We need a small first-person-view quadcopter for our indoor flight experiments. The pilot flies it through gates using the analogue 5.8 GHz goggles and 2.4 GHz handsets that we already own. We'd build about 30 a year ourselves, because students crash them. The gates are 145 mm wide and I want at least 20 mm either side, so keep it under 105 mm wide over the propellers. Aim for 30 g without the battery, so that a knock does little harm. On a fresh battery it should lift at least twice its take-off weight, and a run lasts two and a half minutes. Control and picture have to hold up over 30 m in the hall.

It must use the batteries we have in stock: single 3.7 V lithium cells, 300 mAh, 45C, 7.8 g. They are 17 mm wide (the worst measure 17.5), 7 mm thick and 38 mm long with the end cap, and a BT2.0 socket stands another 6 mm out of the cap. They get swapped after every run and charged off the craft, so that has to work without tools.

Students will be changing control settings all day over USB. I want that done with the battery out and no way for the motors to start. When the main structure breaks, we should be able to put in a new one with a screwdriver and cutters, without unsoldering anything. Keep the parts for one craft under about 150 euros, with no big bill up front. How it's made and who supplies what is up to you.

## Design

**What the brief comes down to**

The bought parts set the weight. Four motors of 1.9 g, four propellers of 0.27 g, 4.3 g of radio, video and camera, 3.9 g of screws and small parts, about 2 g of leads and a 2.5 g controller make 21.4 g. That leaves 9 g for all the structure, but the printed parts hold 11.6 cm³ of PLA, or 14.3 g. With the 7.8 g cell it takes off at about 43.5 g, or 0.43 N, so it needs 87 g of thrust. The worst load on the structure is a crash.

**Decisions**

1. **Propellers that fit the gate.** I take 31 mm four-blade propellers, with motors at (±30.0, −32.7) and (±28.1, 27.9) mm from the controller's centre, nose toward −y. The blade corners sweep a radius of 15.7 mm, so the width is 2 × (30.0 + 15.7) = 91 mm over the blades. With 40 mm propellers and the same gap to the canopy, the motors move out 4.5 mm along their arms and the width becomes 108 mm, which is too wide. Bare blades can cut a hand or an eye, so each propeller turns inside a guard ring 34 mm across, 3 high and 0.8 thick. Over the guards the width is 2 × (30.0 + 17.4) = 95 mm.
   - Each guard is a separate PLA print, as the frame prints deck down. Three spokes lead from the ring to a 1 mm plate, which the motor's screws hold under its pad.
   - The ring has a gap toward the canopy. It lets the canopy down with 2 mm to spare, and lets the guard up past the arm. The motor leads run out below it.
   - The motor screws are 4 mm long and go 1.4 mm into the motor. Without the guard's plate they would reach the windings, so they are never used without it.
   - Four guards weigh 4 × 411 mm³ × 1.24 mg = 2.0 g. The lift then allows 88 / 2 − 35.7 − 7.8 = 0.5 g for the cell's shield, before the spokes' drag.
   - Beside a spoke the plate's section modulus is 4 × 1² / 6 = 0.67 mm³. At about 50 MPa it breaks under 2.7 N on the ring, 12 mm farther out, or six times the craft's weight.

2. **Motors for one cell.** These are size 0703 outrunners of 17,000 rpm per volt, driving the propellers directly.
   - Torque is 0.56 mN m per ampere, so 2 A gives 1.1 mN m and a 3 A peak gives 1.7.
   - On a full cell, 4.2 V less 2 A × 0.83 Ω (winding, bridge and shared supply) leaves 2.5 V, or about 43,000 rpm.
   - I estimate 22 g of thrust each at full throttle, 88 g in all.
   - Each shaft runs in two bronze bushes inside the bought motor.

3. **One printed frame.** Deck, arms, legs, screw bosses and battery cradle are a single PLA print. A cut carbon plate would be stiffer, but legs, cradle and bosses become separate parts to make and fasten. Moulding loses on cost: a tool at, say, 3,000 euros is 100 euros a craft over the first 30.
   - The deck is 1.6 mm thick. Each arm is two struts, together 5.7 mm wide at the root.
   - Thrust bends the root with 0.22 N × 16 mm = 3.5 N mm. Over a section modulus of 5.7 × 1.6² / 6 = 2.4 mm³ that is 1.5 MPa.
   - At about 50 MPa the arm breaks, at 7.5 N on the motor, or 18 times the craft's weight. Hard crashes will break arms, so the frame is built to be replaced.

4. **A cell that slides out from behind.** Strapped tight under the deck, the pouch would press on the screw bosses and lie bare to whatever the craft lands on. Instead it lies in a cradle 17.8 mm wide, which clears the worst cell by 0.3 mm. Floor 1.2, cell 7, squeezed pad 4.2 and deck 1.6 add up to the 14 mm deck height. Foam presses the cell onto two runners, more foam cushions its front end, and a silicone band on two buttons holds it in. It stands 8 mm out behind, to be gripped.

5. **Screws that can't reach the pouch.** The bosses under the deck are blind, with 0.6 mm of room beyond each screw tip and a 0.6 mm floor. The front and rear bosses still clear the cell by 0.6 mm.

6. **USB through the empty battery bay.** The controller's socket looks down through the deck. A plug with a 10.6 × 8.5 mm grip passes between the cradle's cross bars only when the cell is out. USB feeds the processor, gyro and receiver, but not the motor bridges. A cell lying beside the craft could still reach the plug and feed them, so USB's 5 V also turns on a transistor that holds the four motor processors in reset. Resistors at the gates then keep every bridge off, whatever the software does. The transistor needs 2.5 V, and USB gives over 4 V. In flight only a diode's leakage reaches it, at most 0.1 mA × 1 kΩ = 0.1 V, so it can't stop the motors.

7. **One board for all the control.** A 29 mm board, turned 45 degrees, carries the flight controller, display overlay, supplies and four speed controllers. Each edge faces a motor and takes its three leads. The board sits on silicone grommets to keep vibration from the gyro. A 4 mm aluminium sleeve in each 4.4 mm grommet sets the squeeze, however hard the screw is driven.

8. **Radios above the board.** The deck has no room beside the controller, so transmitter and receiver hang from a printed bridge on foam tape. That leaves 4.3 mm over the board for leads. The bridge shares the board's side screws. The video transmitter is a 25 mW module with a sleeved dipole, tied to the bridge's tongue.

9. **A canopy that holds the camera.** It is a faceted PLA shell with walls of about 0.8 mm. The camera's board slides up into two grooves and snaps over barbs, looking 8 degrees up to suit forward flight. Foam takes up the play. The shell narrows upward and clears the propellers by at least 4 mm.

**Power and leads**

- Full throttle draws about 9 A and a punch about 13 A. The cell gives 0.3 Ah × 45 = 13.5 A. The BT2.0 plug is rated 9 A, 15 A peak.
- A 100 µF capacitor sits across the supply, bedded in epoxy.
- Motor leads run above the arms and power leads are tied to the tail. Pulling the plug is the only isolation.

**Making 30 a year**

- Frame: printed deck down, so the arms bend along their layers. Supports go under the cradle's floor, end wall, window sills and buttons, and the runners are scraped smooth.
- Bridge: printed plate down, posts upright.
- Guards: printed ring down, with a support under the plate.
- Canopy: printed roof down in 0.15 mm layers.
- Controller: six-layer FR4, assembled by reflow.
- Pads and tape: cut from foam sheet.
- Everything else is bought.

**Putting it together**

1. Raise each guard from below, its gap toward the deck, and screw guard and motor to the arm together; stick in the stop pad and glue in the cell pad.
2. Fit grommets, sleeves, capacitor, power leads and radio leads to the controller.
3. Set the controller on the deck, solder the twelve motor leads, drive the front and rear screws and tie the power leads down.
4. Build up the bridge with aerial, tape and radios. Fit it, solder its leads and drive its two screws.
5. Solder the camera and stick on its pad. Set up over USB, cell out and propellers off.
6. Press on the propellers with a finger under each motor pad, or the arm bends.
7. Slide in the cell and hook the band. Stand the receiver's aerial up, lower the canopy over the camera and screw it on from below. Plug in last, with the handset's arming switch off, as the hand on the plug is between the rear propellers.

To change a frame, take out 18 screws, the bridge's two before the rear one that its aerial covers, and cut the tail tie. The guards come off below with the motor screws. Motors, controller and bridge lift off together, still soldered. The new frame needs two new foam pads, stuck in beforehand, and a new tail tie.

**Check against the brief**

- Width under 105 mm: met, 95 mm over the guards.
- 30 g without battery: missed. I expect 21.4 + 14.3 = 35.7 g, or about 36 g with the cell's shield, still to be weighed. Thinner parts would break sooner, so I ask you: is 36 g acceptable?
- Twice the take-off weight: likely missed, and to be tested. 88 / 43.5 = 2.0 by estimate on a full cell, and 88 / 44 = 2.0 with the shield, which leaves no margin, and less with the drag of the guards' spokes and as the voltage falls. The printed parts must get lighter, or the motors and propellers give more thrust.
- Two and a half minutes: to be tested. Hover with guards and shield needs about 30,000 rpm and 2 A × 11 g / 22 g = 1.0 A a motor. With 0.8 A for electronics that is 4.8 A, and 80% of the cell lasts 3.0 minutes.
- 30 m of control and picture: to be tested. The transmitter suits analogue goggles, but the receiver must match your handsets: which protocol do they use?
- Stock cells, changed without tools: met for a 17 mm cell. The worst one has only 0.15 mm a side in a printed cradle, so that fit is to be tested.
- USB set-up with motors dead: to be tested on the first board, with and without a cell plugged in. The supply layout keeps them dead without one, and the USB lock with one, as USB puts over 4 V on a transistor that needs 2.5 V. Until both are tested, cells stay away from the set-up bench.
- New frame without unsoldering: met as drawn, to be tried with the guards, which the same 12 motor screws hold.
- 150 euros: not costed. Printing without tools, and one frame part instead of several, serve it. Quotes for 30 sets must show the price, and the bill up front for the controller's set-up.

Trade-offs, all still open:

- The guards are open above, below and toward the canopy, so a finger can still reach the blades there. Closing them takes a mesh, which adds weight: must it come, or can you keep people clear? A hard knock can break a guard, and the craft doesn't fly until it is changed.
- The cradle's floor is level with the feet, so it shares hard landings. It is open between its bars, so a sharp point can still reach the pouch and set it alight. The protection that the cell needs there is missed. A shield of tough plastic sheet must slide in and out under the cell without lifting it onto the bosses, which are 0.6 mm away, weigh no more than 0.5 g, and pass drop tests. The model below doesn't have it yet, and the shield and the test of the USB lock hold up its release.
- The plug has no margin at full throttle, and there is no fuse, since a cut-off would drop the craft. The plug's heating at 9 A must be measured. A short can set the cell alight, so would you fly without a fuse?
- Each camera barb overlaps the centred board by only 0.2 mm, and one by just 0.05 mm if the board sits hard to one side. Printing errors can use that up, so the barbs must be deeper.
- The top of the lens stands about 4 mm ahead of the canopy's edge. A gate can hit it there, so the edge must come forward, unless you'd rather stock spare cameras.
- PLA softens in a hot car. The motors heat it too, each losing 2² × 0.53 = 2.1 W in its winding at full throttle: their pads must be measured over a full run, and the plastic changed if they soften.

design.py (build123d, millimetres) builds the pieces and their assembly, and ends with product, the parts list, where each made piece names the folder of its shop programs. Its other words: bodies: what moves as one, the first standing still; joins: how the copies of a body hold; joints: a tree, each at 0 in the pose drawn; holds_by: the pair that keeps a setting, or hand, or load; stops: copies that meet at the end of a range; cables: drawn only; order: each copy with the way it comes from, and how far; show: about six seconds of the product at work; comes_out: pulls right out; beside: lies by the product; bends: pressed aside as the other moves; in_place: wound, tied or threaded where it sits; yearly: how many are made in a year; spec: the ratings, loads, sizes and flows of such a product; drives: what moves each axis; balances: it walks, flies, swims or balances. Part 1 of 2:

FILE: design.py
"""Micro FPV quadcopter: printed frame, bridge, guards and canopy, four 0703 outrunners on one cell.

 The nose points to -y, and the controller's centre is over the origin."""
from math import acos, asin, atan2, cos, degrees, hypot, radians, sin, sqrt, tan

from build123d import *


# Frame
DECK, PLATE = 14, 1.6  # height of the deck's top, and its thickness
SIDE, NOSE, TAIL, TIP = 32, 42, 29.2, 3.7  # the kite: side corner, both ends, half the width of an end
RING_W, BAR_W = 5.8, 5.4  # the ring; the cross bar and the spine
ARM_ROOT, ARM_L, ARM_W, PAD_D = 16.2, 16.6, 7.4, 12.2  # each arm leaves the ring squarely at x = ARM_ROOT
SLOT_FROM, SLOT_W_OUT, SLOT_W_IN = 6.2, 5.4, 1.8  # the slot between an arm's two struts
LEG_FROM, LEG_L, LEG_W, LEG_T, FOOT_W, FOOT_H = 5.5, 3.9, 9.2, 1.7, 2.2, 2.4  # the V under each arm
RAIL_GAP, RAIL_W = 17.2, 1.6  # the two rails that the cell's cradle hangs from
BAY_W, WALL_T, RUNG_T = 17.8, 1.2, 1.2  # the cradle takes a 701735 cell, 17 wide and 17.5 at most
RUNGS = ((-22.6, 2.2), (-5.5, 2.4), (9, 3))  # y and width. A Micro USB plug's 10.6 x 8.5 grip passes between the last two
BAY_FRONT, BAY_REAR = RUNGS[0][0] - RUNGS[0][1] / 2, RUNGS[-1][0] + RUNGS[-1][1] / 2
WINDOWS, WINDOW_Z, WINDOW_H, GUSSET = ((-13.8, 13), (0.9, 9.2)), 7.2, 7.2, 2  # in the cradle's walls: y and length, middle, height, corners
RUNNER_W, MOUTH, MOUTH_L = 2.6, 0.6, 1.6  # the cell slides on two runners, and in at a bevelled mouth
STOP_H = 7  # the first rung rises as a wall across the cell's whole end
BUTTON_D, BUTTON_L, BUTTON_HEAD_D, BUTTON_HEAD_T = 3, 1.8, 4.6, 0.8  # one on each wall, for the cell's band
BOSS_D, TIP_ROOM, BOSS_FLOOR = 4.2, 0.6, 0.6  # blind bosses under the deck keep the screws' tips from the cell
BRIDGE_SCREW_L, BOARD_SCREW_L, CANOPY_SCREW_L, MOTOR_SCREW_L = 18, 8, 6, 4
M2, M2_PITCH, M2_PILOT, M2_CLEAR = 2, 0.4, 1.7, 2.3  # the screws form their own threads
CANOPY_SCREW_X = 27.6
USB_Y, USB_WAY_L, USB_WAY_W, USB_RIM = 2.8, 9.6, 4.6, 2.4  # the controller's Micro USB B socket looks down through the deck, and is reached with the cell slid out
TAIL_TIE_Y = 23.5

# Controller: the whoop standard, four grommet holes on a 25.5 square, turned 45 degrees
HOLE_SQUARE, BOARD_W, BOARD_T, BOARD_HOLE, EAR_D = 25.5, 29, 1, 4, 6
HOLE_R = HOLE_SQUARE / sqrt(2)
GROMMET_D, GROMMET_LOW, GROMMET_SQUEEZE = 5.4, 2, 0.2  # across, under the board as fitted, and what each flange gives
SPACER_D, SPACER_BORE, SPACER_L = 3, 2.1, 4  # a sleeve in each grommet takes the screw's pull and sets the squeeze
BOARD_Z = DECK + GROMMET_LOW
BOARD_TOP = BOARD_Z + BOARD_T
GROMMET_TOP = DECK + SPACER_L
EDGE_PAD_R, LEAD_HOLE = 13.2, 0.8  # the row of plated holes along each edge
PHASE_PADS = (0.4, 3.1, 5.8)  # along the edge, toward the side corner
CAP_PADS = (-3.4, -1.4)  # plus and minus, on the rear left edge
BATTERY_HOLES, BATTERY_HOLE = [(-4.7, 13), (4.7, 13)], 1.3  # plus and minus, wired from below
USB_PEGS = ((-2.8, 1.075, 1.2), (2.8, 1.075, 1.2), (0, -1.075, 1.6))  # x, y and length of the slots for Molex 105133
VIDEO_PADS = [(x, -13) for x in (-3, -1, 1, 3)]  # camera in, video out, 5 V, ground
RADIO_HOLES = [(13.4, y) for y in (1.8, 0, -1.8)]  # signal, supply, ground

# Bridge
BRIDGE_TOP, BRIDGE_T, BRIDGE_W, TABLE_L, TABLE_W = 27.4, 1.8, 5, 21, 10.4
TONGUE_W, TONGUE_END = 4, 11.6  # carries the video aerial
COAX_AT, COAX_WAY_D = (1.2, 0.8), 2.2  # the aerial's lead and its plug go down through bridge and tape
BRIDGE_UNDER = BRIDGE_TOP - BRIDGE_T
TAPE_L, TAPE_W, TAPE_T, TAPE_Y, FOAM_R = 29, 10, 1, -0.8, 1  # foam tape that holds both radio boards under the bridge
TAPE_HOLE = (COAX_AT[0], COAX_AT[1] - TAPE_Y, COAX_WAY_D + 0.8)  # x, y and diameter
RADIO_TOP = BRIDGE_UNDER - TAPE_T

# Canopy
CANOPY_AT, CANOPY_TURN = (-77.5, 0.3), 1.8
CANOPY_H, SKIRT_H, CANOPY_WALL = 21.6, 4.4, 0.8
RIM_SIDE, RIM_FRONT, RIM_REAR, ROOF_SIDE, ROOF_REAR = 31, 47, 29.4, 18.8, 17.2  # corners of the two kites
BROW_Y, KNEE_Y, CHEEK_Y = -22.2, -35.8, -40.4  # the camera opening's edge at the roof, the skirt and the rim
FRONT_NOTCH, NOTCH_RAMP = (-7.5, -24), 4.4  # lets the motor leads in
REAR_NOTCH, REAR_NOTCH_H = (7, 12.5, 20), 11.4  # clears the motor leads and the radio boards' corners
REAR_SLOT_W, REAR_SLOT_H, CANOPY_END = 7.6, 19.4, 24.8  # for the video aerial and the power leads
CAP_WAY_W, CAP_WAY_Y, CAP_WAY_H = 10.4, 11.8, 17.4  # the slot widens to the left for the capacitor
ROOF_HOLE_D, ROOF_HOLE_Y = 2.7, -10  # for the receiver's aerial
FUNNEL_D, FUNNEL_H = 5.1, 1.4  # leads that aerial in from below
MOUNT_Y, MOUNT_T, MOUNT_H, MOUNT_TILT, MOUNT_LIP = -22, 2.8, 14.6, 8, 0.6  # the mount that the camera's board slides up into
MOUNT_BAR, MOUNT_LEG, MOUNT_PLAY, BARB, BARB_LEAD = 2.2, 2.8, 0.3, 0.35, 0.7  # a barb in each groove snaps under the camera's board
GROOVE_MOUTH = 0.3
CANOPY_PILOT_H = 5.2

# Motor, size 0703: three M1.4 on a 6.6 circle, shaft 1
MOTOR_D, MOTOR_PCD, MOTOR_SCREW, MOTOR_PITCH, MOTOR_CLEAR, RELIEF_D, SHAFT_D = 10.2, 6.6, 1.4, 0.3, 1.6, 2.8, 1
BASE_T, BASE_D, LOBE_D, TUBE_D, TUBE_TOP = 1.5, 4.6, 2.9, 3, 6.2
BUSH_D, BUSH_L, BUSH_PLAY = 2, 1.4, 0.04
STATOR_D, STATOR_H, STATOR_Z, TEETH, TOOTH_W, YOKE_D, SHOE_T, SLOT_GAP = 7, 3, 2.6, 9, 0.6, 3.8, 0.3, 0.6
COIL_W, COIL_OVER = 1.4, 0.6
POLES, AIR_GAP, FLUX_RING_T = 12, 0.2, 0.5
BELL_Z, BELL_RIM, BELL_TOP, CROWN_T, SEAT_D, SEAT_Z, SPOKES, SPOKE_W = 1.9, 6.6, 7.8, 0.7, 3.2, 8.6, 5, 0.9
SHAFT_FROM, SHAFT_TO, KEEPER_D, KEEPER_T, END_PLAY = -0.9, 13, 2, 0.6, 0.05
MOTOR_SCREW_ANGLES = (60, 180, 300)  # from the leads
SLEEVE_FROM, SLEEVE_TO, SLEEVE_W, SLEEVE_H, PHASE_D = 4.6, 10.6, 3.6, 1.7, 0.9

# Propeller 1220: 31 across, four blades, bore for the 1 mm shaft
PROP_D, BLADES, HUB_D, HUB_TOP_D, HUB_H, HUB_WALL, PROP_BORE = 31, 4, 7.3, 6.8, 5.6, 0.6, 0.99
BLADE_T, CAMBER = 0.4, 0.3
BLADE = (  # radius; y and z of the trailing edge; y and z of the leading edge
    (2.6, -1.7, 0.4, 1.3, 3.3),
    (6, -1.9, 0.6, 2.7, 4),
    (9.5, -2, 1.1, 3.7, 4.4),
    (12.5, -2.1, 1.7, 3.1, 4.3),
    (PROP_D / 2, -2.2, 2.3, 2.2, 4),
)
ROTORS = {  # side, end, sense seen from above, where the blades stand
    "front left": (-1, -1, 1, 43),
    "front right": (1, -1, -1, 35),
    "rear left": (-1, 1, -1, 77),
    "rear right": (1, 1, 1, 52),
}

# Guard: a ring round each propeller, on three spokes from a plate under the motor's pad
GUARD_D, GUARD_WALL, GUARD_H, GUARD_Z, GUARD_END = 34, 0.8, 3, 10, 15  # the ring stops at x = GUARD_END, clear of the canopy and the deck
GUARD_PLATE_D, GUARD_PLATE_T, GUARD_SPOKE_W, GUARD_SPOKE_T, GUARD_ELBOW = 10.4, 1, 1.6, 1.6, 7.4  # the spokes turn up outside the pad

# Radio boards, each in a clear sleeve
VTX_AT, VTX_W, VTX_L, VTX_PINS, VTX_PITCH = (-10.1, 1.4), 10.4, 19, 8, 1.27
RX_AT, RX_W, RX_L = (7.9, 1), 11.4, 21.5
MODULE_T, MODULE_OVER, MODULE_UNDER, SHRINK_T = 0.8, 1.2, 1, 0.15  # board, its parts above and below, the sleeve
VTX_FRONT, RX_REAR = VTX_AT[1] - VTX_L / 2, RX_AT[1] + RX_L / 2
RX_PINS, TRACK_W, TRACK_T = (-2, 0, 2, 4), 0.15, 0.07
MODULE_Z = RADIO_TOP - SHRINK_T - MODULE_OVER - MODULE_T
WHIP_X, WHIP_D, WHIP_TUBE_D, WHIP_BARE = 3.4, 1.6, 2.6, 2.4  # the receiver's aerial
WHIP = ((WHIP_X, -10.4, 23), (1.3, -16, 27.4), (-4.4, -13.2, 39.4))
DIPOLE_X, DIPOLE_Y, DIPOLE_L, DIPOLE_D, BALUN_L, BALUN_D, COAX_D = 0.7, 2.8, 33.5, 3, 12.4, 4.6, 0.8
RF_AT, RF_SOCKET_D, RF_PLUG_D, RF_FLANGE, RF_H, RF_TAIL = (2.8, 6), 1.2, 1.6, 0.2, 1.2, 2.4  # I-PEX MHF4 socket under the transmitter, and the aerial's plug
RF_WINDOW = 4  # in the transmitter's sleeve, round that socket
VTX_PADS_AT, VTX_PAD_D, VTX_PAD_T = (3.8, -3.8), 0.9, 0.1  # a row of solder pads under the transmitter, for its leads to the controller
VTX_PAD_WINDOW_W, VTX_PAD_WINDOW_L = 2.4, 7.2  # in its sleeve, round those pads
VTX_PADS = [(VTX_PADS_AT[0], VTX_PADS_AT[1] + (k - (len(VIDEO_PADS) - 1) / 2) * VTX_PITCH) for k in range(len(VIDEO_PADS))]
VTX_WINDOWS = ((*RF_AT, RF_WINDOW, RF_WINDOW), (*VTX_PADS_AT, VTX_PAD_WINDOW_W, VTX_PAD_WINDOW_L))
TIE_W, TIE_T, TIE_HEAD_L, TIE_HEAD_W, TIE_HEAD_H, DIPOLE_TIE_Y = 2.5, 1, 4.6, 4.4, 3.6, 8.9
TIE_TEETH, TIE_TOOTH_W, TIE_TOOTH_H = 11, 1.6, 0.2  # those that lie over the aerial

# Capacitor 6.3 x 11, leaning over the rear left edge
CAP_D, CAP_L, CAP_LEG_D, CAP_LEG_PITCH = 6.3, 11, 0.5, 2.5
CAP_FOOT, CAP_LEAN = (-7, 16.3, 19.6), (0.19, -0.27, 1)
CAP_COVER = 1  # epoxy round its legs

CAMERA_W, CAMERA_T, CAMERA_L, LENS_D, LENS_L, NECK_D, HOLDER_W, HOLDER_L = 11, 0.8, 10.2, 10.2, 3.2, 8, 8.6, 3
CAMERA_AT, CAMERA_TILT, CAMERA_ROLL = (2.2, -38.7), 28, 39
FOCUS_SEAL = (-154, 115)  # black sealant that locks the lens's thread: the angle where it starts, and how far round it runs
# Foam on the lens holder, ahead of the board. The mount's bar squeezes it by a third: about 1 N, which seats
# the 1.2 g camera on both barbs and cocks its board against the grooves' lips, up to some 20 g
CAMERA_PAD_W, CAMERA_PAD_T, CAMERA_PAD_R = 6.6, 2, 0.5
CAMERA_BACK, CAMERA_LEAD_D = CAMERA_L + CAMERA_T, 1.2
CAMERA_LEADS = {  # video, ground and 5 V: the pad along the camera's rear edge, x on the transmitter, and the way between
    "yellow": (-1.8, -11.2, (-3.4, -24, 23.8), (-6.7, -15.6, 24.2), (-10.2, -10.8, 23.2)),
    "black": (0, -9.2, (-1.6, -24, 23.2), (-4.6, -16, 23.6), (-8.2, -10.8, 23)),
    "red": (1.7, -7.2, (-0.1, -23, 23.2), (-2.7, -15.4, 24.2), (-6.2, -10.8, 23.2)),
}

CELL_W, CELL_T, CELL_L, CELL_R = 17, 7, 35, 1.5
END_CAP_L, END_CAP_LAP, END_CAP_WALL, END_CAP_T, END_CAP_R = 5, 2, 0.4, 0.8, 0.8  # its moulded cap laps the pouch, covers the tabs and carries the socket
STOP_PAD_W, STOP_PAD_H, STOP_PAD_T = 16, 5.6, 2  # foam on the cradle's end wall
CELL_PAD_Y, CELL_PAD_L, CELL_PAD_H, CELL_PAD_T = -15.5, 12, 5.2, 5  # foam under the spine, squeezed by a fifth, keeps the cell on its runners
CELL_PAD_RAMP, CELL_PAD_ANGLE = 6, 15  # the cell's nose runs in under this
BAND_D = 1.2  # the band's cord. Stretched by a third, it holds the cell to the end wall with about 3 N, and is unhooked to change it
CELL_Y, CELL_Z = BAY_FRONT + RUNGS[0][1] + STOP_PAD_T, RUNG_T + CELL_T / 2
CELL_END = CELL_Y + CELL_L - END_CAP_LAP + END_CAP_L

# BT2.0: two sunk contacts in the cell's keyed socket, and two 1 mm banana pins in the shroud of the craft's plug
SOCKET_W, SOCKET_H, SOCKET_L, KEY_W, CONTACT_D, CONTACT_SUNK = 5.6, 3, 6, 1.4, 1.6, 1
PLUG_L, PLUG_IN, PLUG_WALL, PLUG_GRIP, PIN_D, PIN_PITCH = 8, 4.5, 0.6, 0.02, 1, 2.8
POWER_D, SIGNAL_D = 1.8, 0.8
POWER_LOOP = ((0.5, 31, 15.8), (4.3, 39.5, 19), (7.1, 48.5, 20.6), (7.5, 61, 20.6), (8, 66.6, 18.4), (8.4, 69, 12.8), (8.3, 66.8, 7.2), (7.5, 61.4, 4.9), (5.8, 55.2, 4.7), (1.3, 45.3, 4.7))

UP = (Align.CENTER, Align.CENTER, Align.MIN)
DOWN = (Align.CENTER, Align.CENTER, Align.MAX)
KITE = [(TIP, -NOSE), (SIDE, 0), (TIP, TAIL), (-TIP, TAIL), (-SIDE, 0), (-TIP, -NOSE)]
BOARD_HOLES = [(0, -HOLE_R), (0, HOLE_R), (-HOLE_R, 0), (HOLE_R, 0)]
SCREW_TIPS = [GROMMET_TOP - BOARD_SCREW_L] * 2 + [BRIDGE_TOP - BRIDGE_SCREW_L] * 2
BUTTON_Y = BAY_REAR - BUTTON_D / 2


def arm_place(side, end):
    """On the deck under a motor, with x along the arm toward the ring."""
    reach = NOSE if end < 0 else TAIL
    root = Vector(side * ARM_ROOT, end * reach * (SIDE - ARM_ROOT) / (SIDE - TIP), DECK)
    out = Vector(side * reach, end * (SIDE - TIP)).normalized()
    return Location(root + out * ARM_L, (0, 0, degrees(atan2(-out.Y, -out.X))))


def edge_pad(side, end, along):
    """A place in the row of holes on the controller's edge that faces that motor."""
    return (side * (EDGE_PAD_R + along) / sqrt(2), end * (EDGE_PAD_R - along) / sqrt(2))


ARMS = [arm_place(side, end) for side, end, _, _ in ROTORS.values()]
MOTOR_HOLES = [(MOTOR_PCD / 2 * cos(radians(a)), MOTOR_PCD / 2 * sin(radians(a))) for a in MOTOR_SCREW_ANGLES]
PHASE_HOLES = [edge_pad(side, end, along) for side, end, _, _ in ROTORS.values() for along in PHASE_PADS]
CAP_HOLES = [edge_pad(-1, 1, along) for along in CAP_PADS]
CAP_PLANE = Plane(CAP_FOOT, x_dir=Vector(CAP_LEAN).cross(Vector(-1, 1, 0)), z_dir=CAP_LEAN)
CAMERA_PLACE = Pos(*CAMERA_AT, DECK + LENS_D / 2 * sin(radians(CAMERA_TILT))) * Rot(-CAMERA_TILT, 0, 0) * Rot(0, 0, CAMERA_ROLL)


def make_arm():
    """A motor pad, two struts and a V-shaped leg. The origin is on the deck under the motor."""
    touch = atan2(ARM_W / 2, ARM_L) + acos(PAD_D / 2 / hypot(ARM_L, ARM_W / 2))
    x, y = PAD_D / 2 * cos(touch), PAD_D / 2 * sin(touch)
    inner = LEG_W / 2 - LEG_T
    with BuildPart() as arm:
        with BuildSketch():
            Circle(PAD_D / 2)
            Polygon((x, -y), (ARM_L, -ARM_W / 2), (ARM_L + 1, 0), (ARM_L, ARM_W / 2), (x, y), align=None)
            Polygon((SLOT_FROM, -SLOT_W_OUT / 2), (ARM_L - 0.5, -SLOT_W_IN / 2), (ARM_L - 0.5, SLOT_W_IN / 2), (SLOT_FROM, SLOT_W_OUT / 2), align=None, mode=Mode.SUBTRACT)
            Circle(RELIEF_D / 2, mode=Mode.SUBTRACT)  # room for the shaft's keeper
            with Locations(*MOTOR_HOLES):
                Circle(MOTOR_CLEAR / 2, mode=Mode.SUBTRACT)
        extrude(amount=-PLATE)
        with BuildSketch(Plane.YZ.offset(LEG_FROM)):
            Polygon((-FOOT_W / 2, -DECK), (FOOT_W / 2, -DECK), (LEG_W / 2, -PLATE), (inner, -PLATE), (0, FOOT_H - DECK), (-inner, -PLATE), (-LEG_W / 2, -PLATE), align=None)
        extrude(amount=LEG_L)
    return arm.part


def make_cradle():
    """Two walls, each with a runner and a button, two rungs and the end wall. It is open at the rear."""
    half, length, under = BAY_W / 2, BAY_REAR - BAY_FRONT, DECK - PLATE
    with BuildPart() as cradle:
        with BuildSketch():
            Polygon((half, BAY_FRONT), (half + WALL_T, BAY_FRONT), (half + WALL_T, BAY_REAR), (half + MOUTH, BAY_REAR), (half, BAY_REAR - MOUTH_L), align=None)
        extrude(amount=under)
        with BuildSketch(Plane.YZ) as windows:
            for y, w in WINDOWS:
                with Locations((y, WINDOW_Z)):
                    Rectangle(w, WINDOW_H)
            chamfer(windows.vertices(), GUSSET)
        extrude(amount=SIDE, mode=Mode.SUBTRACT)
        with Locations((half - RUNNER_W / 2, BAY_FRONT + length / 2)):
            Box(RUNNER_W, length - 2 * MOUTH_L, RUNG_T, align=UP)
        with Locations(Plane((half + WALL_T, BUTTON_Y, CELL_Z), z_dir=(1, 0, 0))):
            Cylinder(BUTTON_D / 2, BUTTON_L, align=UP)
            with Locations((0, 0, BUTTON_L)):
                Cylinder(BUTTON_HEAD_D / 2, BUTTON_HEAD_T, align=UP)
        mirror(about=Plane.YZ)
        with BuildSketch(Plane.YZ) as rungs:
            for (y, w), height in zip(RUNGS, (STOP_H, RUNG_T, RUNG_T)):
                with Locations((y, height / 2)):
                    Rectangle(w, height)
            Polygon((BAY_REAR - MOUTH_L, RUNG_T), (BAY_REAR, RUNG_T - MOUTH), (BAY_REAR, RUNG_T), align=None, mode=Mode.SUBTRACT)
        extrude(rungs.sketch, amount=half + WALL_T, both=True)
    return cradle.part


def make_frame():
    under = DECK - PLATE
    arm, cradle = make_arm(), make_cradle()
    with BuildPart() as frame:
        with BuildSketch() as bays:
            Polygon(*KITE, align=None)
            offset(amount=-RING_W, kind=Kind.INTERSECTION)
            Rectangle(2 * SIDE, BAR_W, mode=Mode.SUBTRACT)
            Rectangle(BAR_W, 2 * NOSE, mode=Mode.SUBTRACT)
            with GridLocations(RAIL_GAP + RAIL_W, 0, 2, 1):
                Rectangle(RAIL_W, 2 * NOSE, mode=Mode.SUBTRACT)
        with BuildSketch(Plane.XY.offset(under)) as deck:
            Polygon(*KITE, align=None)
            add(bays.sketch, mode=Mode.SUBTRACT)
            with Locations((0, TAIL_TIE_Y - 1)), GridLocations(BAR_W + TIE_T + 0.4, 0, 2, 1):
                Rectangle(TIE_T + 0.4, TIE_W + 2.6, mode=Mode.SUBTRACT)  # ways for the tail's cable tie
            with Locations((0, USB_Y)):
                RectangleRounded(USB_WAY_L + 2 * USB_RIM, USB_WAY_W + 2 * USB_RIM, USB_RIM)
                RectangleRounded(USB_WAY_L, USB_WAY_W, 1, mode=Mode.SUBTRACT)
            with GridLocations(2 * CANOPY_SCREW_X, 0, 2, 1):
                Circle(M2_CLEAR / 2, mode=Mode.SUBTRACT)
        extrude(deck.sketch, amount=PLATE)
        with Locations(*ARMS):
            add(arm)
        add(cradle)
        for (x, y), tip in zip(BOARD_HOLES, SCREW_TIPS):
            with BuildPart() as boss:
                with Locations((x, y, under)):
                    Cylinder(BOSS_D / 2, under - tip + TIP_ROOM + BOSS_FLOOR, align=DOWN)
                chamfer(boss.edges().group_by(Axis.Z)[0], 0.4)
            with Locations((x, y, DECK)):
                CounterSinkHole(M2_PILOT / 2, SPACER_BORE / 2, DECK - tip + TIP_ROOM, 90)
    return frame.part


def make_bridge():
    """The origin is under the middle of its plate."""
    with BuildPart() as bridge:
        with BuildSketch() as plate:
            SlotCenterToCenter(2 * HOLE_R, BRIDGE_W)
            RectangleRounded(TABLE_L, TABLE_W, 0.5)
            with Locations((0, TONGUE_END / 2)):
                RectangleRounded(TONGUE_W, TONGUE_END, 0.5)
            roots = [v for v in plate.vertices() if abs(abs(v.X) - TONGUE_W / 2) + abs(v.Y - TABLE_W / 2) < 0.01 or abs(abs(v.X) - TABLE_L / 2) + abs(abs(v.Y) - BRIDGE_W / 2) < 0.01]
            fillet(roots, 0.8)
            with Locations(COAX_AT):
                Circle(COAX_WAY_D / 2, mode=Mode.SUBTRACT)
        extrude(amount=BRIDGE_T)
        with Locations(*BOARD_HOLES[2:]):
            Cylinder(BRIDGE_W / 2, BRIDGE_UNDER - GROMMET_TOP, align=DOWN)
            Hole(M2_CLEAR / 2)
    return bridge.part


def make_guard():
    """The motor's screws hold its plate under the pad. The origin is on the deck under the motor, with the gap along x."""
    r, start = GUARD_D / 2, GUARD_PLATE_D / 2 - 0.4
    with BuildPart() as spoke:
        with BuildSketch(Plane.XZ):
            Polygon((start, -PLATE - GUARD_SPOKE_T), (GUARD_ELBOW + 0.8, -PLATE - GUARD_SPOKE_T), (r + 0.2, GUARD_Z), (r + 0.2, GUARD_Z + 1.6), (GUARD_ELBOW, -PLATE), (start, -PLATE), align=None)
        extrude(amount=GUARD_SPOKE_W / 2, both=True)
    with BuildPart() as guard:
        with BuildSketch(Plane.XY.offset(-PLATE - GUARD_PLATE_T)):
            Circle(GUARD_PLATE_D / 2)
            with Locations(*MOTOR_HOLES):
                Circle(MOTOR_CLEAR / 2, mode=Mode.SUBTRACT)
        extrude(amount=GUARD_PLATE_T)
        with PolarLocations(0, len(MOTOR_SCREW_ANGLES), MOTOR_SCREW_ANGLES[0]):
            add(spoke.part)
        with BuildSketch(Plane.XY.offset(GUARD_Z)):
            Circle(r + GUARD_WALL / 2)
            Circle(r - GUARD_WALL / 2, mode=Mode.SUBTRACT)
            with Locations((GUARD_END, 0)):
                Rectangle(GUARD_D, GUARD_D, align=(Align.MIN, Align.CENTER), mode=Mode.SUBTRACT)
        extrude(amount=GUARD_H)
    return guard.part


def canopy_body(inset):
    """The faceted body, or with an inset the room in it: an upright skirt, drawn in to a smaller roof."""
    rise = CANOPY_H - SKIRT_H
    wall = inset * hypot(1, (RIM_SIDE - ROOF_SIDE) / sqrt(2) / rise)
    with BuildPart() as body:
        for z in (-inset, SKIRT_H, CANOPY_H - inset):
            share = max(z - SKIRT_H, 0) / rise
            side, rear = RIM_SIDE + (ROOF_SIDE - RIM_SIDE) * share, RIM_REAR + (ROOF_REAR - RIM_REAR) * share
            with BuildSketch(Plane.XY.offset(z)):
                Polygon((0, -RIM_FRONT * side / RIM_SIDE), (side, 0), (0, rear), (-side, 0), align=None)
                if wall:
                    offset(amount=-wall, kind=Kind.INTERSECTION)
        loft(ruled=True)
    return body.part


def make_canopy():
    """The origin is on its rim, midway between its two screws."""
    outside, room = canopy_body(0), canopy_body(CANOPY_WALL)
    mount = Plane((0, MOUNT_Y, MOUNT_H), x_dir=(1, 0, 0), z_dir=(0, sin(radians(MOUNT_TILT)), cos(radians(MOUNT_TILT))))
    groove, seat = (CAMERA_W + MOUNT_PLAY) / 2, -MOUNT_BAR - CAMERA_W
    with BuildPart() as fittings:
        with Locations(mount):
            Box(2 * SIDE, MOUNT_T, BARB + BARB_LEAD - seat, align=DOWN)
            with Locations((0, 0, -MOUNT_BAR)):
                Box(CAMERA_W - 2 * MOUNT_LIP, MOUNT_T, CANOPY_H, align=DOWN, mode=Mode.SUBTRACT)
                Box(2 * groove, CAMERA_T + MOUNT_PLAY, CANOPY_H, align=DOWN, mode=Mode.SUBTRACT)  # grooves for the camera's board
        with BuildSketch(mount.location * Plane.YZ.location) as mouth, Locations((0, seat - BARB - BARB_LEAD)):
            Trapezoid(CAMERA_T + MOUNT_PLAY + 2 * GROOVE_MOUTH, BARB_LEAD, degrees(atan2(BARB_LEAD, GROOVE_MOUTH)), align=(Align.CENTER, Align.MIN))
        extrude(mouth.sketch, amount=groove, both=True, mode=Mode.SUBTRACT)
        with BuildSketch(mount.location * Plane.XZ.location) as barbs:  # they hold at 45 degrees and lead in at 27
            Polygon((groove, seat), (groove - BARB, seat - BARB), (groove, seat - BARB - BARB_LEAD), align=None)
            mirror(about=Plane.YZ)
        extrude(barbs.sketch, amount=MOUNT_T / 2, both=True)
        split(bisect_by=Plane.XY.offset(MOUNT_H - 0.2), keep=Keep.BOTTOM)
        with GridLocations(2 * CANOPY_SCREW_X + 2, 0, 2, 1):
            Box(BOSS_D + 2, BOSS_D, CANOPY_H, align=UP)  # screw blocks in the side corners
        with Locations((0, ROOF_HOLE_Y, CANOPY_H)):
            Cylinder(FUNNEL_D / 2 + CANOPY_WALL, CANOPY_WALL + FUNNEL_H, align=DOWN)
    with BuildPart() as canopy:
        add(outside)
        add(room - fittings.part, mode=Mode.SUBTRACT)
        with BuildSketch(Plane.YZ) as openings:
            Polygon((BROW_Y, CANOPY_H), (-2 * NOSE, CANOPY_H), (-2 * NOSE, 0), (CHEEK_Y, 0), (KNEE_Y, SKIRT_H), align=None)
            Polygon((REAR_NOTCH[0], 0), (REAR_NOTCH[2], 0), (REAR_NOTCH[2], SKIRT_H), (REAR_NOTCH[1], REAR_NOTCH_H), (REAR_NOTCH[0], REAR_NOTCH_H), align=None)
        extrude(openings.sketch, amount=SIDE, both=True, mode=Mode.SUBTRACT)
        with BuildSketch(Plane.YZ.offset(groove + MOUNT_LEG)) as notch:  # it spares the mount's two legs
            Polygon((FRONT_NOTCH[0], 0), (FRONT_NOTCH[0], SKIRT_H), (FRONT_NOTCH[1], SKIRT_H), (FRONT_NOTCH[1] - NOTCH_RAMP, 0), align=None)
        mirror(extrude(notch.sketch, amount=SIDE, mode=Mode.SUBTRACT), about=Plane.YZ, mode=Mode.SUBTRACT)
        with Locations((0, TAIL)):
            Box(REAR_SLOT_W, 2 * TAIL - ROOF_REAR, REAR_SLOT_H, align=UP, mode=Mode.SUBTRACT)
        split(bisect_by=Plane.XZ.offset(-CANOPY_END), keep=Keep.TOP)
        with Locations((0, CAP_WAY_Y)):
            Box(CAP_WAY_W, TAIL, CAP_WAY_H, align=(Align.MAX, Align.MIN, Align.MIN), mode=Mode.SUBTRACT)
        with Locations((0, ROOF_HOLE_Y, CANOPY_H)):
            Hole(ROOF_HOLE_D / 2, 2 * CANOPY_WALL)
            with Locations((0, 0, -CANOPY_WALL)):
                Cone(FUNNEL_D / 2, ROOF_HOLE_D / 2, FUNNEL_H, align=DOWN, mode=Mode.SUBTRACT)
        with GridLocations(2 * CANOPY_SCREW_X, 0, 2, 1):
            Cylinder(M2_PILOT / 2, CANOPY_PILOT_H, align=UP, mode=Mode.SUBTRACT)
    return canopy.part


def board_outline():
    with BuildSketch() as outline:
        RectangleRounded(BOARD_W, BOARD_W, EAR_D / 2, rotation=45)
        with Locations(*BOARD_HOLES):
            Circle(EAR_D / 2)
        fillet(outline.vertices(), 1)
    return outline.sketch


def make_controller():
    """The bare board: flight controller, display overlay and four speed controllers."""
    with BuildPart() as board:
        extrude(board_outline(), amount=BOARD_T)
        with Locations(*BOARD_HOLES):
            Hole(BOARD_HOLE / 2)
        with Locations(*PHASE_HOLES, *CAP_HOLES, *RADIO_HOLES):
            Hole(LEAD_HOLE / 2)
        with Locations(*BATTERY_HOLES):
            Hole(BATTERY_HOLE / 2)
        with BuildSketch():
            for x, y, length in USB_PEGS:
                with Locations((x, USB_Y + y)):
                    SlotOverall(length, 0.5)
        extrude(amount=BOARD_T, mode=Mode.SUBTRACT)
    return board.part


def rectangle(length, width):
    """Its corners, clockwise from the lower left."""
    return [(-length / 2, -width / 2), (-length / 2, width / 2), (length / 2, width / 2), (length / 2, -width / 2)]


def make_foam(corners, r, thickness, *holes):
    with BuildPart() as foam:
        with BuildSketch() as outline:
            Polygon(*corners[::-1], align=None)
            fillet(outline.vertices(), r)
            for x, y, d in holes:
                with Locations((x, y)):
                    Circle(d / 2, mode=Mode.SUBTRACT)
        extrude(amount=thickness)
    return foam.part


def make_foam_tape():
    return make_foam(rectangle(TAPE_L, TAPE_W), FOAM_R, TAPE_T, TAPE_HOLE)


def cell_pad_outline():
    """Seen from the side, with the edge that is glued to the spine along x."""
    return [(0, -CELL_PAD_H), (0, 0), (CELL_PAD_L, 0), (CELL_PAD_L, CELL_PAD_RAMP * tan(radians(CELL_PAD_ANGLE)) - CELL_PAD_H), (CELL_PAD_L - CELL_PAD_RAMP, -CELL_PAD_H)]


def make_cell_pad():
    return make_foam(cell_pad_outline(), FOAM_R, CELL_PAD_T)


def make_stop_pad():
    return make_foam(rectangle(STOP_PAD_W, STOP_PAD_H), FOAM_R, STOP_PAD_T)


def make_camera_pad():
    return make_foam(rectangle(CAMERA_PAD_W, HOLDER_L), CAMERA_PAD_R, CAMERA_PAD_T)


def make_grommet():
    """At its free height. The origin is on the deck."""
    with BuildPart() as grommet:
        with Locations((0, 0, -GROMMET_SQUEEZE)):
            Cylinder(GROMMET_D / 2, SPACER_L + 2 * GROMMET_SQUEEZE, align=UP)
        fillet(grommet.edges().filter_by(GeomType.CIRCLE), 0.4)
        with BuildSketch(Plane.XY.offset(GROMMET_LOW)):
            Circle(GROMMET_D)
            Circle(BOARD_HOLE / 2, mode=Mode.SUBTRACT)
        extrude(amount=BOARD_T, mode=Mode.SUBTRACT)
        Hole(SPACER_D / 2)
    return grommet.part


def make_screw(d, length, head_d, head_h):
    """Wafer head with a cross recess."""
    with BuildPart() as screw:
        Cylinder(head_d / 2, head_h, align=UP)
        fillet(screw.edges().group_by(Axis.Z)[-1], head_h / 3)
        Cylinder(d / 2, length, align=DOWN)
        chamfer(screw.edges().group_by(Axis.Z)[0], d / 6)
        for across in (Plane.XZ, Plane.YZ):
            with BuildSketch(across):
                Polygon((-0.15 * d, -0.15 * d), (0.15 * d, -0.15 * d), (0.32 * head_d, head_h), (-0.32 * head_d, head_h), align=None)
            extrude(amount=d / 8, both=True, mode=Mode.SUBTRACT)
    return screw.part


def make_ring(outer, inner, z, height):
    with BuildPart() as ring:
        with BuildSketch(Plane.XY.offset(z)):
            Circle(outer / 2)
            Circle(inner / 2, mode=Mode.SUBTRACT)
        extrude(amount=height)
    return ring.part


# The motor's parts share one origin: the middle of its mounting face, with the leads along x.
def make_motor_base():
    with BuildPart() as base:
        with BuildSketch():
            Circle(BASE_D / 2)
            for angle in MOTOR_SCREW_ANGLES:
                with Locations(Rot(0, 0, angle)):
                    SlotCenterPoint((MOTOR_PCD / 4, 0), (MOTOR_PCD / 2, 0), LOBE_D)
            Rectangle(SLEEVE_FROM, 2.4, align=(Align.MIN, Align.CENTER))  # the tab that the leads leave by
        extrude(amount=BASE_T)
        Cylinder(TUBE_D / 2, TUBE_TOP, align=UP)
        Cylinder(YOKE_D / 2 - 0.2, STATOR_Z, align=UP)  # shoulder under the stator
        Hole(SHAFT_D / 2 + 0.25)
        with Locations((0, 0, 0), (0, 0, TUBE_TOP - BUSH_L)):
            Cylinder(BUSH_D / 2, BUSH_L, align=UP, mode=Mode.SUBTRACT)
        with Locations(*MOTOR_HOLES):
            Hole(MOTOR_SCREW / 2)
    return base.part


def make_motor_stator():
    with BuildPart() as stator:
        with BuildSketch(Plane.XY.offset(STATOR_Z)):
            Circle(STATOR_D / 2)
            Circle(STATOR_D / 2 - SHOE_T, mode=Mode.SUBTRACT)
            with PolarLocations(STATOR_D / 2, TEETH, start_angle=180 / TEETH):
                Rectangle(4 * SHOE_T, SLOT_GAP, mode=Mode.SUBTRACT)
            with PolarLocations(0, TEETH):
                Rectangle(STATOR_D / 2 - SHOE_T / 2, TOOTH_W, align=(Align.MIN, Align.CENTER))
            Circle(YOKE_D / 2)
            Circle(TUBE_D / 2, mode=Mode.SUBTRACT)
        extrude(amount=STATOR_H)
    return stator.part


def make_motor_windings():
    """Nine coils, joined underneath by the turns that run from tooth to tooth."""
    start, stop = YOKE_D / 2 + 0.1, STATOR_D / 2 - SHOE_T - 0.1
    with BuildPart() as coil:
        with BuildSketch(Plane.YZ.offset(start)), Locations((0, STATOR_Z + STATOR_H / 2)):
            RectangleRounded(COIL_W, STATOR_H + 2 * COIL_OVER, COIL_W / 2 - 0.1)
            Rectangle(TOOTH_W, STATOR_H, mode=Mode.SUBTRACT)
        extrude(amount=stop - start)
    with BuildPart() as windings:
        add(make_ring(2 * start + 1, 2 * start + 0.2, STATOR_Z - COIL_OVER - 0.1, 0.4))
        with PolarLocations(0, TEETH):
            add(coil.part)
    return windings.part


def make_motor_bell():
    """Flux ring, spoked crown and the propeller's seat."""
    r, hub, foot = MOTOR_D / 2, SEAT_D / 2, TUBE_TOP + END_PLAY
    with BuildPart() as bell:
        with BuildSketch(Plane.XZ):
            Polygon(
                (SHAFT_D / 2, foot), (hub, foot), (hub, BELL_TOP - CROWN_T), (r - FLUX_RING_T, BELL_RIM - CROWN_T / 2), (r - FLUX_RING_T, BELL_Z),
                (r, BELL_Z), (r, BELL_RIM), (r - FLUX_RING_T, BELL_RIM + CROWN_T / 2), (hub, BELL_TOP), (hub, SEAT_Z), (SHAFT_D / 2, SEAT_Z), align=None,
            )
        revolve(axis=Axis.Z)
        with BuildSketch(Plane.XY.offset(BELL_Z)):  # cooling windows between the spokes
            Circle(r - FLUX_RING_T - 0.1)
            Circle(hub + 0.4, mode=Mode.SUBTRACT)
            with PolarLocations(0, SPOKES):
                Rectangle(MOTOR_D, SPOKE_W, align=(Align.MIN, Align.CENTER), mode=Mode.SUBTRACT)
        extrude(amount=BELL_TOP, mode=Mode.SUBTRACT)
    return bell.part


def make_motor_magnets():
    with BuildPart() as magnets:
        add(make_ring(MOTOR_D - 2 * FLUX_RING_T, STATOR_D + 2 * AIR_GAP, STATOR_Z - 0.2, STATOR_H + 0.4))
        with PolarLocations(STATOR_D / 2 + AIR_GAP, POLES):
            Box(1.2, 0.3, BELL_TOP, align=UP, mode=Mode.SUBTRACT)  # gaps between the poles
    return magnets.part


def make_motor_shaft():
    with BuildPart() as shaft:
        with Locations((0, 0, SHAFT_FROM)):
            Cylinder(SHAFT_D / 2, SHAFT_TO - SHAFT_FROM, align=UP)
        chamfer(shaft.edges().filter_by(GeomType.CIRCLE), 0.15)
    return shaft.part


def make_motor_sleeve():
    """Heat-shrink sleeve in which the windings' ends meet the three leads."""
    with BuildPart() as sleeve:
        with BuildSketch(Plane.YZ.offset(SLEEVE_FROM)), Locations((0, SLEEVE_H / 2 + 0.05)):
            SlotOverall(SLEEVE_W, SLEEVE_H)
        extrude(amount=SLEEVE_TO - SLEEVE_FROM)
    return sleeve.part


def make_propeller(sense):
    """Sense 1 turns anticlockwise seen from above, and -1 is its mirror image. The origin is on the motor's seat."""
    with BuildPart() as blade:
        for r, y0, z0, y1, z1 in BLADE:
            trail, lead = Vector(y0, z0), Vector(y1, z1)
            lift = (lead - trail).normalized().rotate(Axis.Z, 90)
            crown = (trail + lead) / 2 + lift * CAMBER
            with BuildSketch(Plane.YZ.offset(r)):
                with BuildLine():
                    upper = ThreePointArc(trail + lift * 0.1, crown + lift * BLADE_T / 2, lead + lift * 0.1)
                    lower = ThreePointArc(lead - lift * 0.1, crown - lift * BLADE_T / 2, trail - lift * 0.1)
                    Line(upper @ 1, lower @ 0)
                    Line(lower @ 1, upper @ 0)
                make_face()
        loft()
    with BuildPart() as propeller:
        Cone(HUB_D / 2, HUB_TOP_D / 2, HUB_H, align=UP)
        fillet(propeller.edges().group_by(Axis.Z)[-1], 1.2)
        with PolarLocations(0, BLADES):
            add(blade.part)
        with BuildSketch():  # the hub is cored out between four ribs
            Circle(HUB_TOP_D / 2 - HUB_WALL)
            Circle(SEAT_D / 2 - 0.4, mode=Mode.SUBTRACT)
            with PolarLocations(0, 2, 45, 180):
                Rectangle(HUB_D, HUB_WALL - 0.2, mode=Mode.SUBTRACT)
        extrude(amount=HUB_H - 1.1, mode=Mode.SUBTRACT)
        Cylinder(PROP_BORE / 2, HUB_H - 0.7, align=UP, mode=Mode.SUBTRACT)
        Cone(PROP_BORE / 2 + 0.3, PROP_BORE / 2, 0.3, align=UP, mode=Mode.SUBTRACT)
        if sense < 0:
            mirror(about=Plane.XZ, mode=Mode.REPLACE)
    return propeller.part


def chips(z, parts, align=UP):
    """Surface-mounted parts, each (x, y, length, width, height)."""
    with BuildPart() as placed:
        for x, y, length, width, height in parts:
            with Locations((x, y, z)):
                Box(length, width, height, align=align)
    return placed.part


def passives(x, y, columns, rows):
    return [(x + 1.5 * i, y + 1.1 * k, 1, 0.5, 0.5) for i in range(columns) for k in range(rows)]


def make_metalwork(z, parts, trunk, pins=()):
    """A bought board's metal parts and solder pins, each on a track to the trunk at that x."""
    spots = [p[:2] for p in parts] + list(pins)
    low, high = min(y for _, y in spots), max(y for _, y in spots)
    with BuildPart() as metal:
        with BuildSketch(Plane.XY.offset(z)):
            with Locations((trunk, (low + high) / 2)):
                Rectangle(TRACK_W, high - low + TRACK_W)
            for x, y in spots:
                with Locations(((x + trunk) / 2, y)):
                    Rectangle(abs(x - trunk) + TRACK_W, TRACK_W)
        extrude(amount=TRACK_T)
        add(chips(z, parts))
        for x, y in pins:
            with Locations((x, y, z)):
                Cone(0.5, 0.25, 0.8, align=UP)
    return metal.part


def make_transmitter():
    with BuildPart() as board:
        Box(VTX_W, VTX_L, MODULE_T, align=UP)
        add(chips(MODULE_T, [(1.6, -1.4, 5, 5, MODULE_OVER)]))
        add(chips(0, [(0, 1, 5, 5, MODULE_UNDER), (0, -4, 3, 2, MODULE_UNDER), (*RF_AT, 2, 2, RF_FLANGE)], DOWN))
        with Locations(RF_AT):
            Cylinder(RF_SOCKET_D / 2, RF_H / 2, align=DOWN)  # the aerial's socket
        with Locations(*VTX_PADS):
            Cylinder(VTX_PAD_D / 2, VTX_PAD_T, align=DOWN)
    return board.part


def make_aerial_plug():
    """The origin is on the transmitter's underside, and the lead leaves along x."""
    with BuildPart() as plug:
        with Locations((0, 0, -RF_H)):
            Cylinder(RF_PLUG_D / 2, RF_H - RF_FLANGE, align=UP)
            Box(RF_TAIL, RF_SOCKET_D, COAX_D, align=(Align.MIN, Align.CENTER, Align.MIN))
        Cylinder((RF_SOCKET_D - PLUG_GRIP) / 2, RF_H / 2, align=DOWN, mode=Mode.SUBTRACT)
    return plug.part


def make_transmitter_metal():
    pins = [((k - (VTX_PINS - 1) / 2) * VTX_PITCH, 0.8 - VTX_L / 2) for k in range(VTX_PINS)]
    return make_metalwork(MODULE_T, [(-3, 7.2, 3, 3.2, MODULE_OVER), (-3.2, 3.4, 1.6, 1.6, 0.8), (-3.4, -5.8, 1.6, 1.6, 0.8), *passives(0, 3.9, 3, 5)], -1.2, pins)


def make_receiver():
    with BuildPart() as board:
        Box(RX_W, RX_L, MODULE_T, align=UP)
        add(chips(MODULE_T, [(1.5, -1.5, 5, 5, MODULE_OVER)]))
        add(chips(0, [(0, 3, 4, 4, MODULE_UNDER), (1, -4, 4, 4, MODULE_UNDER)], DOWN))
    return board.part


def make_receiver_metal():
    pins = [(x, RX_L / 2 - 1) for x in RX_PINS]
    return make_metalwork(MODULE_T, [(-3.6, -2, 2.5, 3.2, 0.8), (WHIP_X - RX_AT[0], 1.8 - RX_L / 2, 1.6, 3, 0.9), *passives(-3.8, 5.6, 6, 3)], -1.6, pins)


def make_shrink_sleeve(width, length, *windows):
    """Each window (x, y, width, length) is in its underside, and open to the right."""
    with BuildPart() as sleeve:
        with BuildSketch(Plane.XZ), Locations((0, (MODULE_T + MODULE_OVER - MODULE_UNDER) / 2)):
            RectangleRounded(width + 2 * SHRINK_T, MODULE_T + MODULE_OVER + MODULE_UNDER + 2 * SHRINK_T, 0.9)
            RectangleRounded(width, MODULE_T + MODULE_OVER + MODULE_UNDER, 0.9 - SHRINK_T, mode=Mode.SUBTRACT)
        extrude(amount=length / 2 + 0.3, both=True)
        for x, y, across, along in windows:
            with Locations((x - across / 2, y)):
                Box(width, along, 2 * MODULE_UNDER, align=(Align.MIN, Align.CENTER, Align.MAX), mode=Mode.SUBTRACT)
    return sleeve.part


def whip_path():
    """Out of the receiver's front edge, round and up."""
    with BuildLine() as path:
        run = Line((WHIP_X, RX_AT[1] - RX_L / 2, WHIP[0][2]), WHIP[0])
        for point in WHIP[1:]:
            run = TangentArc(run @ 1, point, tangent=run % 1)
        Line(run @ 1, run @ 1 + run % 1 * WHIP_BARE)
    return path.wire().order_edges()


def make_whip():
    with BuildPart() as whip:
        for edge in whip_path():
            with BuildSketch(Plane(edge @ 0, z_dir=edge % 0)):
                Circle(WHIP_D / 2)
            sweep(path=edge)
    return whip.part


def make_whip_tube():
    with BuildPart() as tube:
        for edge in whip_path()[1:-1]:
            with BuildSketch(Plane(edge @ 0, z_dir=edge % 0)):
                Circle(WHIP_TUBE_D / 2)
                Circle(WHIP_D / 2, mode=Mode.SUBTRACT)
            sweep(path=edge)
    return tube.part


def make_dipole():
    """Sleeved 5.8 GHz dipole along z: the balun, then the radiator."""
    with BuildPart() as dipole:
        with BuildSketch(Plane.XZ) as half:
            Polygon((COAX_D, 0), (BALUN_D / 2 - 0.4, 0), (BALUN_D / 2, 1.5), (BALUN_D / 2, BALUN_L), (DIPOLE_D / 2, BALUN_L + 2), (DIPOLE_D / 2, DIPOLE_L), (0, DIPOLE_L), (0, 1), (COAX_D, 1), align=None)
            fillet([v for v in half.vertices() if v.X > DIPOLE_D / 2 - 0.1], 0.5)
        revolve(axis=Axis.Z)
    return dipole.part


def make_tie(loop, head_at):
    """A cable tie drawn round a loop in the XZ plane, with its tail cut off."""
    with BuildPart() as tie:
        with BuildSketch(Plane.XZ):
            add(loop)
            offset(amount=TIE_T)
        extrude(amount=TIE_W / 2, both=True)
        with BuildPart():
            with Locations((head_at[0], 0, head_at[1])):
                head = Box(TIE_HEAD_L, TIE_HEAD_W, TIE_HEAD_H)
            fillet(head.edges(), 0.7)
        with Locations((head_at[0], 0, head_at[1])):  # the slot, with the pawl's room beside the tail
            Box(TIE_HEAD_L - 2, TIE_W + 0.3, TIE_HEAD_H, mode=Mode.SUBTRACT)
            Box(TIE_T, TIE_W + 0.3, TIE_HEAD_H)
        with BuildSketch(Plane.XZ):
            add(loop)
        extrude(amount=TIE_HEAD_W, both=True, mode=Mode.SUBTRACT)
    return tie.part


def make_dipole_tie():
    """The origin is on top of the bridge's tongue."""
    r = BALUN_D / 2
    with BuildSketch() as loop:
        with BuildLine():
            over = CenterArc((DIPOLE_X, r), r, -14, 182)
            Polyline(over @ 1, (-TONGUE_W / 2, 0), (-TONGUE_W / 2, -BRIDGE_T), (TONGUE_W / 2, -BRIDGE_T), over @ 0)
        make_face()
    strap = make_tie(loop.sketch, (DIPOLE_X + r + 0.6 + TIE_HEAD_L / 2, r))
    with BuildPart() as tie:
        add(strap)
        with BuildSketch(Plane.XZ), Locations((DIPOLE_X, r)), PolarLocations(r + TIE_T, TIE_TEETH, 40, 140):
            Rectangle(2 * TIE_TOOTH_H, 2 * TIE_TOOTH_H)
        extrude(amount=TIE_TOOTH_W / 2, both=True, mode=Mode.SUBTRACT)
    return tie.part


def make_tail_tie():
    """The origin is on top of the spine."""
    with BuildSketch() as loop:
        with Locations((0, (POWER_D - PLATE) / 2)):
            Rectangle(BAR_W, PLATE + POWER_D)
        fillet(loop.vertices().group_by(Axis.Y)[-1], POWER_D / 2)
    return make_tie(loop.sketch, (-1.5, POWER_D + TIE_HEAD_H / 2))


def make_capacitor():
    """Can in its sleeve, along z, with both legs bent over to the controller."""
    with BuildPart() as capacitor:
        Cylinder(CAP_D / 2, CAP_L, align=UP)
        fillet(capacitor.edges().filter_by(GeomType.CIRCLE), 0.6)
        with Locations((0, 0, 1.8)):
            Torus(CAP_D / 2 + 0.35, 0.6, mode=Mode.SUBTRACT)
        with Locations((0, 0, CAP_L)):
            Cylinder(CAP_D / 2 - 1, 0.3, align=DOWN, mode=Mode.SUBTRACT)
        for side, (x, y) in zip((-1, 1), CAP_HOLES):
            root = Vector(side * CAP_LEG_PITCH / 2, 0, 0)
            bends = [root + Vector(0, 0, 1), root - Vector(0, 0, 0.9), *[CAP_PLANE.to_local_coords(Vector(x, y, z)) for z in (BOARD_TOP + 0.7, BOARD_Z - 0.3)]]
            for a, b in zip(bends, bends[1:]):
                with Locations(Plane(a, z_dir=b - a)):
                    Cylinder(CAP_LEG_D / 2, (b - a).length, align=UP)
            with Locations(*bends[1:-1]):
                Sphere(CAP_LEG_D / 2 + 0.03)
    return capacitor.part


def make_capacitor_bed():
    """Epoxy between the can's foot and the controller: it buries both legs and carries the can"""
    roots = [CAP_PLANE.from_local_coords((side * CAP_LEG_PITCH / 2, 0, 0)) for side in (-1, 1)]
    capacitor = CAP_PLANE.location * make_capacitor()
    with BuildPart() as bed:
        with BuildSketch(Plane.XY.offset(BOARD_TOP)):
            Polygon(*[(root.X, root.Y) for root in roots], *CAP_HOLES[::-1], align=None)
            offset(amount=CAP_COVER)
        extrude(amount=CAP_L, dir=(0, 0, 1))
        split(bisect_by=CAP_PLANE, keep=Keep.BOTTOM)
        add(capacitor, mode=Mode.SUBTRACT)
    return bed.part


def make_capacitor_top():
    """The can's bare end, scored as a vent."""
    with BuildPart() as top:
        with Locations((0, 0, CAP_L - 0.3)):
            Cylinder(CAP_D / 2 - 1, 0.25, align=UP)
        with Locations((0, 0, CAP_L - 0.05)), PolarLocations(0, 2, 0, 180):
            Box(CAP_D, 0.2, 0.2, mode=Mode.SUBTRACT)
    return top.part


# The camera's parts share one origin: the middle of the lens's mouth, with z toward the board.
def make_camera_lens():
    with BuildPart() as lens:
        Cylinder(LENS_D / 2, LENS_L, align=UP)
        Cylinder(NECK_D / 2, CAMERA_L, align=UP)
        with BuildSketch(Plane.XY.offset(CAMERA_L)):
            RectangleRounded(HOLDER_W, HOLDER_W, 1)
        extrude(amount=-HOLDER_L)
        with BuildSketch(Plane.XZ.rotated((0, 0, FOCUS_SEAL[0]))) as seal:
            with BuildLine():
                bead = RadiusArc((LENS_D / 2 - 0.2, LENS_L), (HOLDER_W / 2 - 0.1, CAMERA_L - HOLDER_L), -3.2)
                Polyline(bead @ 1, (NECK_D / 4, CAMERA_L - HOLDER_L), (NECK_D / 4, LENS_L), bead @ 0)
            make_face()
        revolve(seal.sketch, Axis.Z, FOCUS_SEAL[1])
        Cylinder(NECK_D / 2 - 0.5, 1.5, align=UP, mode=Mode.SUBTRACT)
        Hole(NECK_D / 4)
    return lens.part


def make_camera_glass():
    with BuildPart() as glass:
        with BuildSketch(Plane.XZ):
            with BuildLine():
                front = RadiusArc((0, 0.1), (NECK_D / 2 - 0.5, 1), -7.3)
                Polyline(front @ 1, (NECK_D / 2 - 0.5, 1.5), (0, 1.5), front @ 0)
            make_face()
        revolve(axis=Axis.Z)
    return glass.part


def make_camera_board():
    with BuildPart() as board:
        with Locations((0, 0, CAMERA_L)):
            Box(CAMERA_W, CAMERA_W, CAMERA_T, align=UP)
        add(chips(CAMERA_BACK, [(2.4, -2.6, 2.9, 4.4, 1), (3.7, 4, 2.2, 1.3, 1.1)]))
        add(chips(CAMERA_L, [(0, 0, 2.7, 2.7, 0.6)], DOWN))  # the sensor
    return board.part

def make_camera_metal():
    legs = [(0.35, -4.1 + k, 1.1, 0.4, 0.5) for k in range(4)]
    return make_metalwork(CAMERA_BACK, [(-3.3, -3.3, 2.5, 3.2, 0.8), (-1.6, 2.9, 1.8, 1.2, 1), (3.6, 2.2, 1.6, 0.9, 0.9), *legs, *passives(-4.2, -0.6, 2, 3), *passives(0.3, 0.2, 3, 2), *passives(0.3, 2.2, 2, 2)], -1)


def make_camera_lead(colour):
    """From its pad on the camera to the transmitter's front edge."""
    pad, x, *way = CAMERA_LEADS[colour]
    start = CAMERA_PLACE * Pos(pad, CAMERA_W / 2 - 0.6, CAMERA_BACK + CAMERA_LEAD_D / 2 - 0.1)
    with BuildPart() as wire:
        with BuildLine(mode=Mode.PRIVATE):
            path = Spline(start.position, *way, (x, VTX_FRONT, MODULE_Z + 0.1), tangents=((0, 1, -0.2), (0, 1, 0)))
        with BuildSketch(Plane(path @ 0, z_dir=path % 0)):
            Circle(CAMERA_LEAD_D / 2)
        sweep(path=path)
    return wire.part


def cell_section(inset):
    with BuildSketch() as section:
        RectangleRounded(CELL_W - 2 * inset, CELL_T - 2 * inset, CELL_R - inset)
    return section.sketch


def make_cell():
    """The origin is the middle of its front end. The rear end steps down under the cap."""
    with BuildPart() as cell:
        extrude(Plane.XZ * cell_section(0), amount=END_CAP_LAP - CELL_L)
        fillet(cell.faces().sort_by(Axis.Y)[0].edges(), CELL_R - 0.1)
        extrude(Plane.XZ.offset(END_CAP_LAP - CELL_L) * cell_section(END_CAP_WALL), amount=-END_CAP_LAP)
    return cell.part


def make_cell_socket():
    """The cell's cap with the socket on it. The origin is the middle of the socket's end, which faces +y."""
    with BuildPart() as socket:
        extrude(Plane.XZ.offset(SOCKET_L) * cell_section(0), amount=END_CAP_L)
        fillet(socket.faces().sort_by(Axis.Y)[-1].edges(), END_CAP_R)
        extrude(Plane.XZ.offset(SOCKET_L + END_CAP_T) * cell_section(END_CAP_WALL), amount=END_CAP_L, mode=Mode.SUBTRACT)
        Box(SOCKET_W, SOCKET_L, SOCKET_H, align=(Align.CENTER, Align.MAX, Align.CENTER))
        chamfer(socket.faces().sort_by(Axis.Y)[-1].edges(), 0.3)
        with Locations((0, -0.5, SOCKET_H / 2)):
            Box(KEY_W, PLUG_IN - 0.5, PLUG_WALL, align=(Align.CENTER, Align.MAX, Align.MIN))  # the key
        with Locations(Plane.XZ), GridLocations(PIN_PITCH, 0, 2, 1):
            Hole(PIN_D / 2 + 0.1)
        with Locations(Plane.XZ.offset(CONTACT_SUNK)), GridLocations(PIN_PITCH, 0, 2, 1):
            Cylinder((CONTACT_D - PLUG_GRIP) / 2, SOCKET_L, align=UP, mode=Mode.SUBTRACT)
    return socket.part


def make_battery_plug():
    """A shroud that goes over the socket, from the same origin."""
    with BuildPart() as plug:
        with Locations((0, -PLUG_IN)):
            Box(SOCKET_W + 2 * PLUG_WALL, PLUG_L, SOCKET_H + 2 * PLUG_WALL, align=(Align.CENTER, Align.MIN, Align.CENTER))
        with Locations((0, PLUG_L - PLUG_IN)):
            Box(SOCKET_W + 4 * PLUG_WALL, 1, SOCKET_H + 4 * PLUG_WALL, align=(Align.CENTER, Align.MAX, Align.CENTER))  # the collar to pull it by
        Box(SOCKET_W - PLUG_GRIP, PLUG_IN, SOCKET_H - PLUG_GRIP, align=(Align.CENTER, Align.MAX, Align.CENTER), mode=Mode.SUBTRACT)
        Box(KEY_W + 0.2, PLUG_IN, SOCKET_H, align=(Align.CENTER, Align.MAX, Align.MIN), mode=Mode.SUBTRACT)  # the keyway
        with Locations(Plane.XZ), GridLocations(PIN_PITCH, 0, 2, 1):
            Hole((PIN_D - PLUG_GRIP) / 2)
    return plug.part


def make_plug_contact():
    """A pin along z, from just inside the shroud's mouth to the plug's back."""
    with BuildPart() as pin:
        with Locations((0, 0, 0.5 - PLUG_IN)):
            Cylinder(PIN_D / 2, PLUG_L - 0.5, align=UP)
        chamfer(pin.edges().group_by(Axis.Z)[0], 0.25)
    return pin.part


def make_cell_band():
    """From button to button round the cell's cap, one strand over the socket and one under it. The origin is at the cell's middle height."""
    r, bend = (BUTTON_D + BAND_D) / 2, END_CAP_R + BAND_D / 2
    button = Vector(BAY_W / 2 + WALL_T + BUTTON_L / 2, BUTTON_Y)
    to_corner = Vector(CELL_W / 2 - END_CAP_R, CELL_END - END_CAP_R) - button
    way = to_corner.normalized().rotate(Axis.Z, -degrees(asin(bend / to_corner.length)))
    corner, front = button + way * ((CELL_END + BAND_D / 2 - BUTTON_Y) / way.Y), button - way * r
    with BuildLine() as path:
        for z in (r, -r):
            FilletPolyline((button.X, button.Y, z), (corner.X, corner.Y, z), (-corner.X, corner.Y, z), (-button.X, button.Y, z), radius=bend)
        for side in (-1, 1):
            ThreePointArc((side * button.X, button.Y, r), (side * front.X, front.Y, 0), (side * button.X, button.Y, -r))
    loop = path.wire()
    with BuildPart() as band:
        with BuildSketch(Plane(loop @ 0, z_dir=loop % 0)):
            Circle(BAND_D / 2)
        sweep(path=loop)
    return band.part


SOCKET_AT = Vector(0, CELL_END + SOCKET_L, CELL_Z)
POLES_AT = [Location(SOCKET_AT + Vector(side * PIN_PITCH / 2, 0), (-90, 0, 0)) for side in (-1, 1)]
PROP_PLACES = [Location(arm.position + Vector(0, 0, SEAT_Z), (0, 0, rotor[3])) for arm, rotor in zip(ARMS, ROTORS.values())]
CANOPY_PLACE = Location((*CANOPY_AT, 0), (0, 0, CANOPY_TURN))
VTX_PLACE, RX_PLACE = Pos(*VTX_AT, MODULE_Z), Pos(*RX_AT, MODULE_Z)
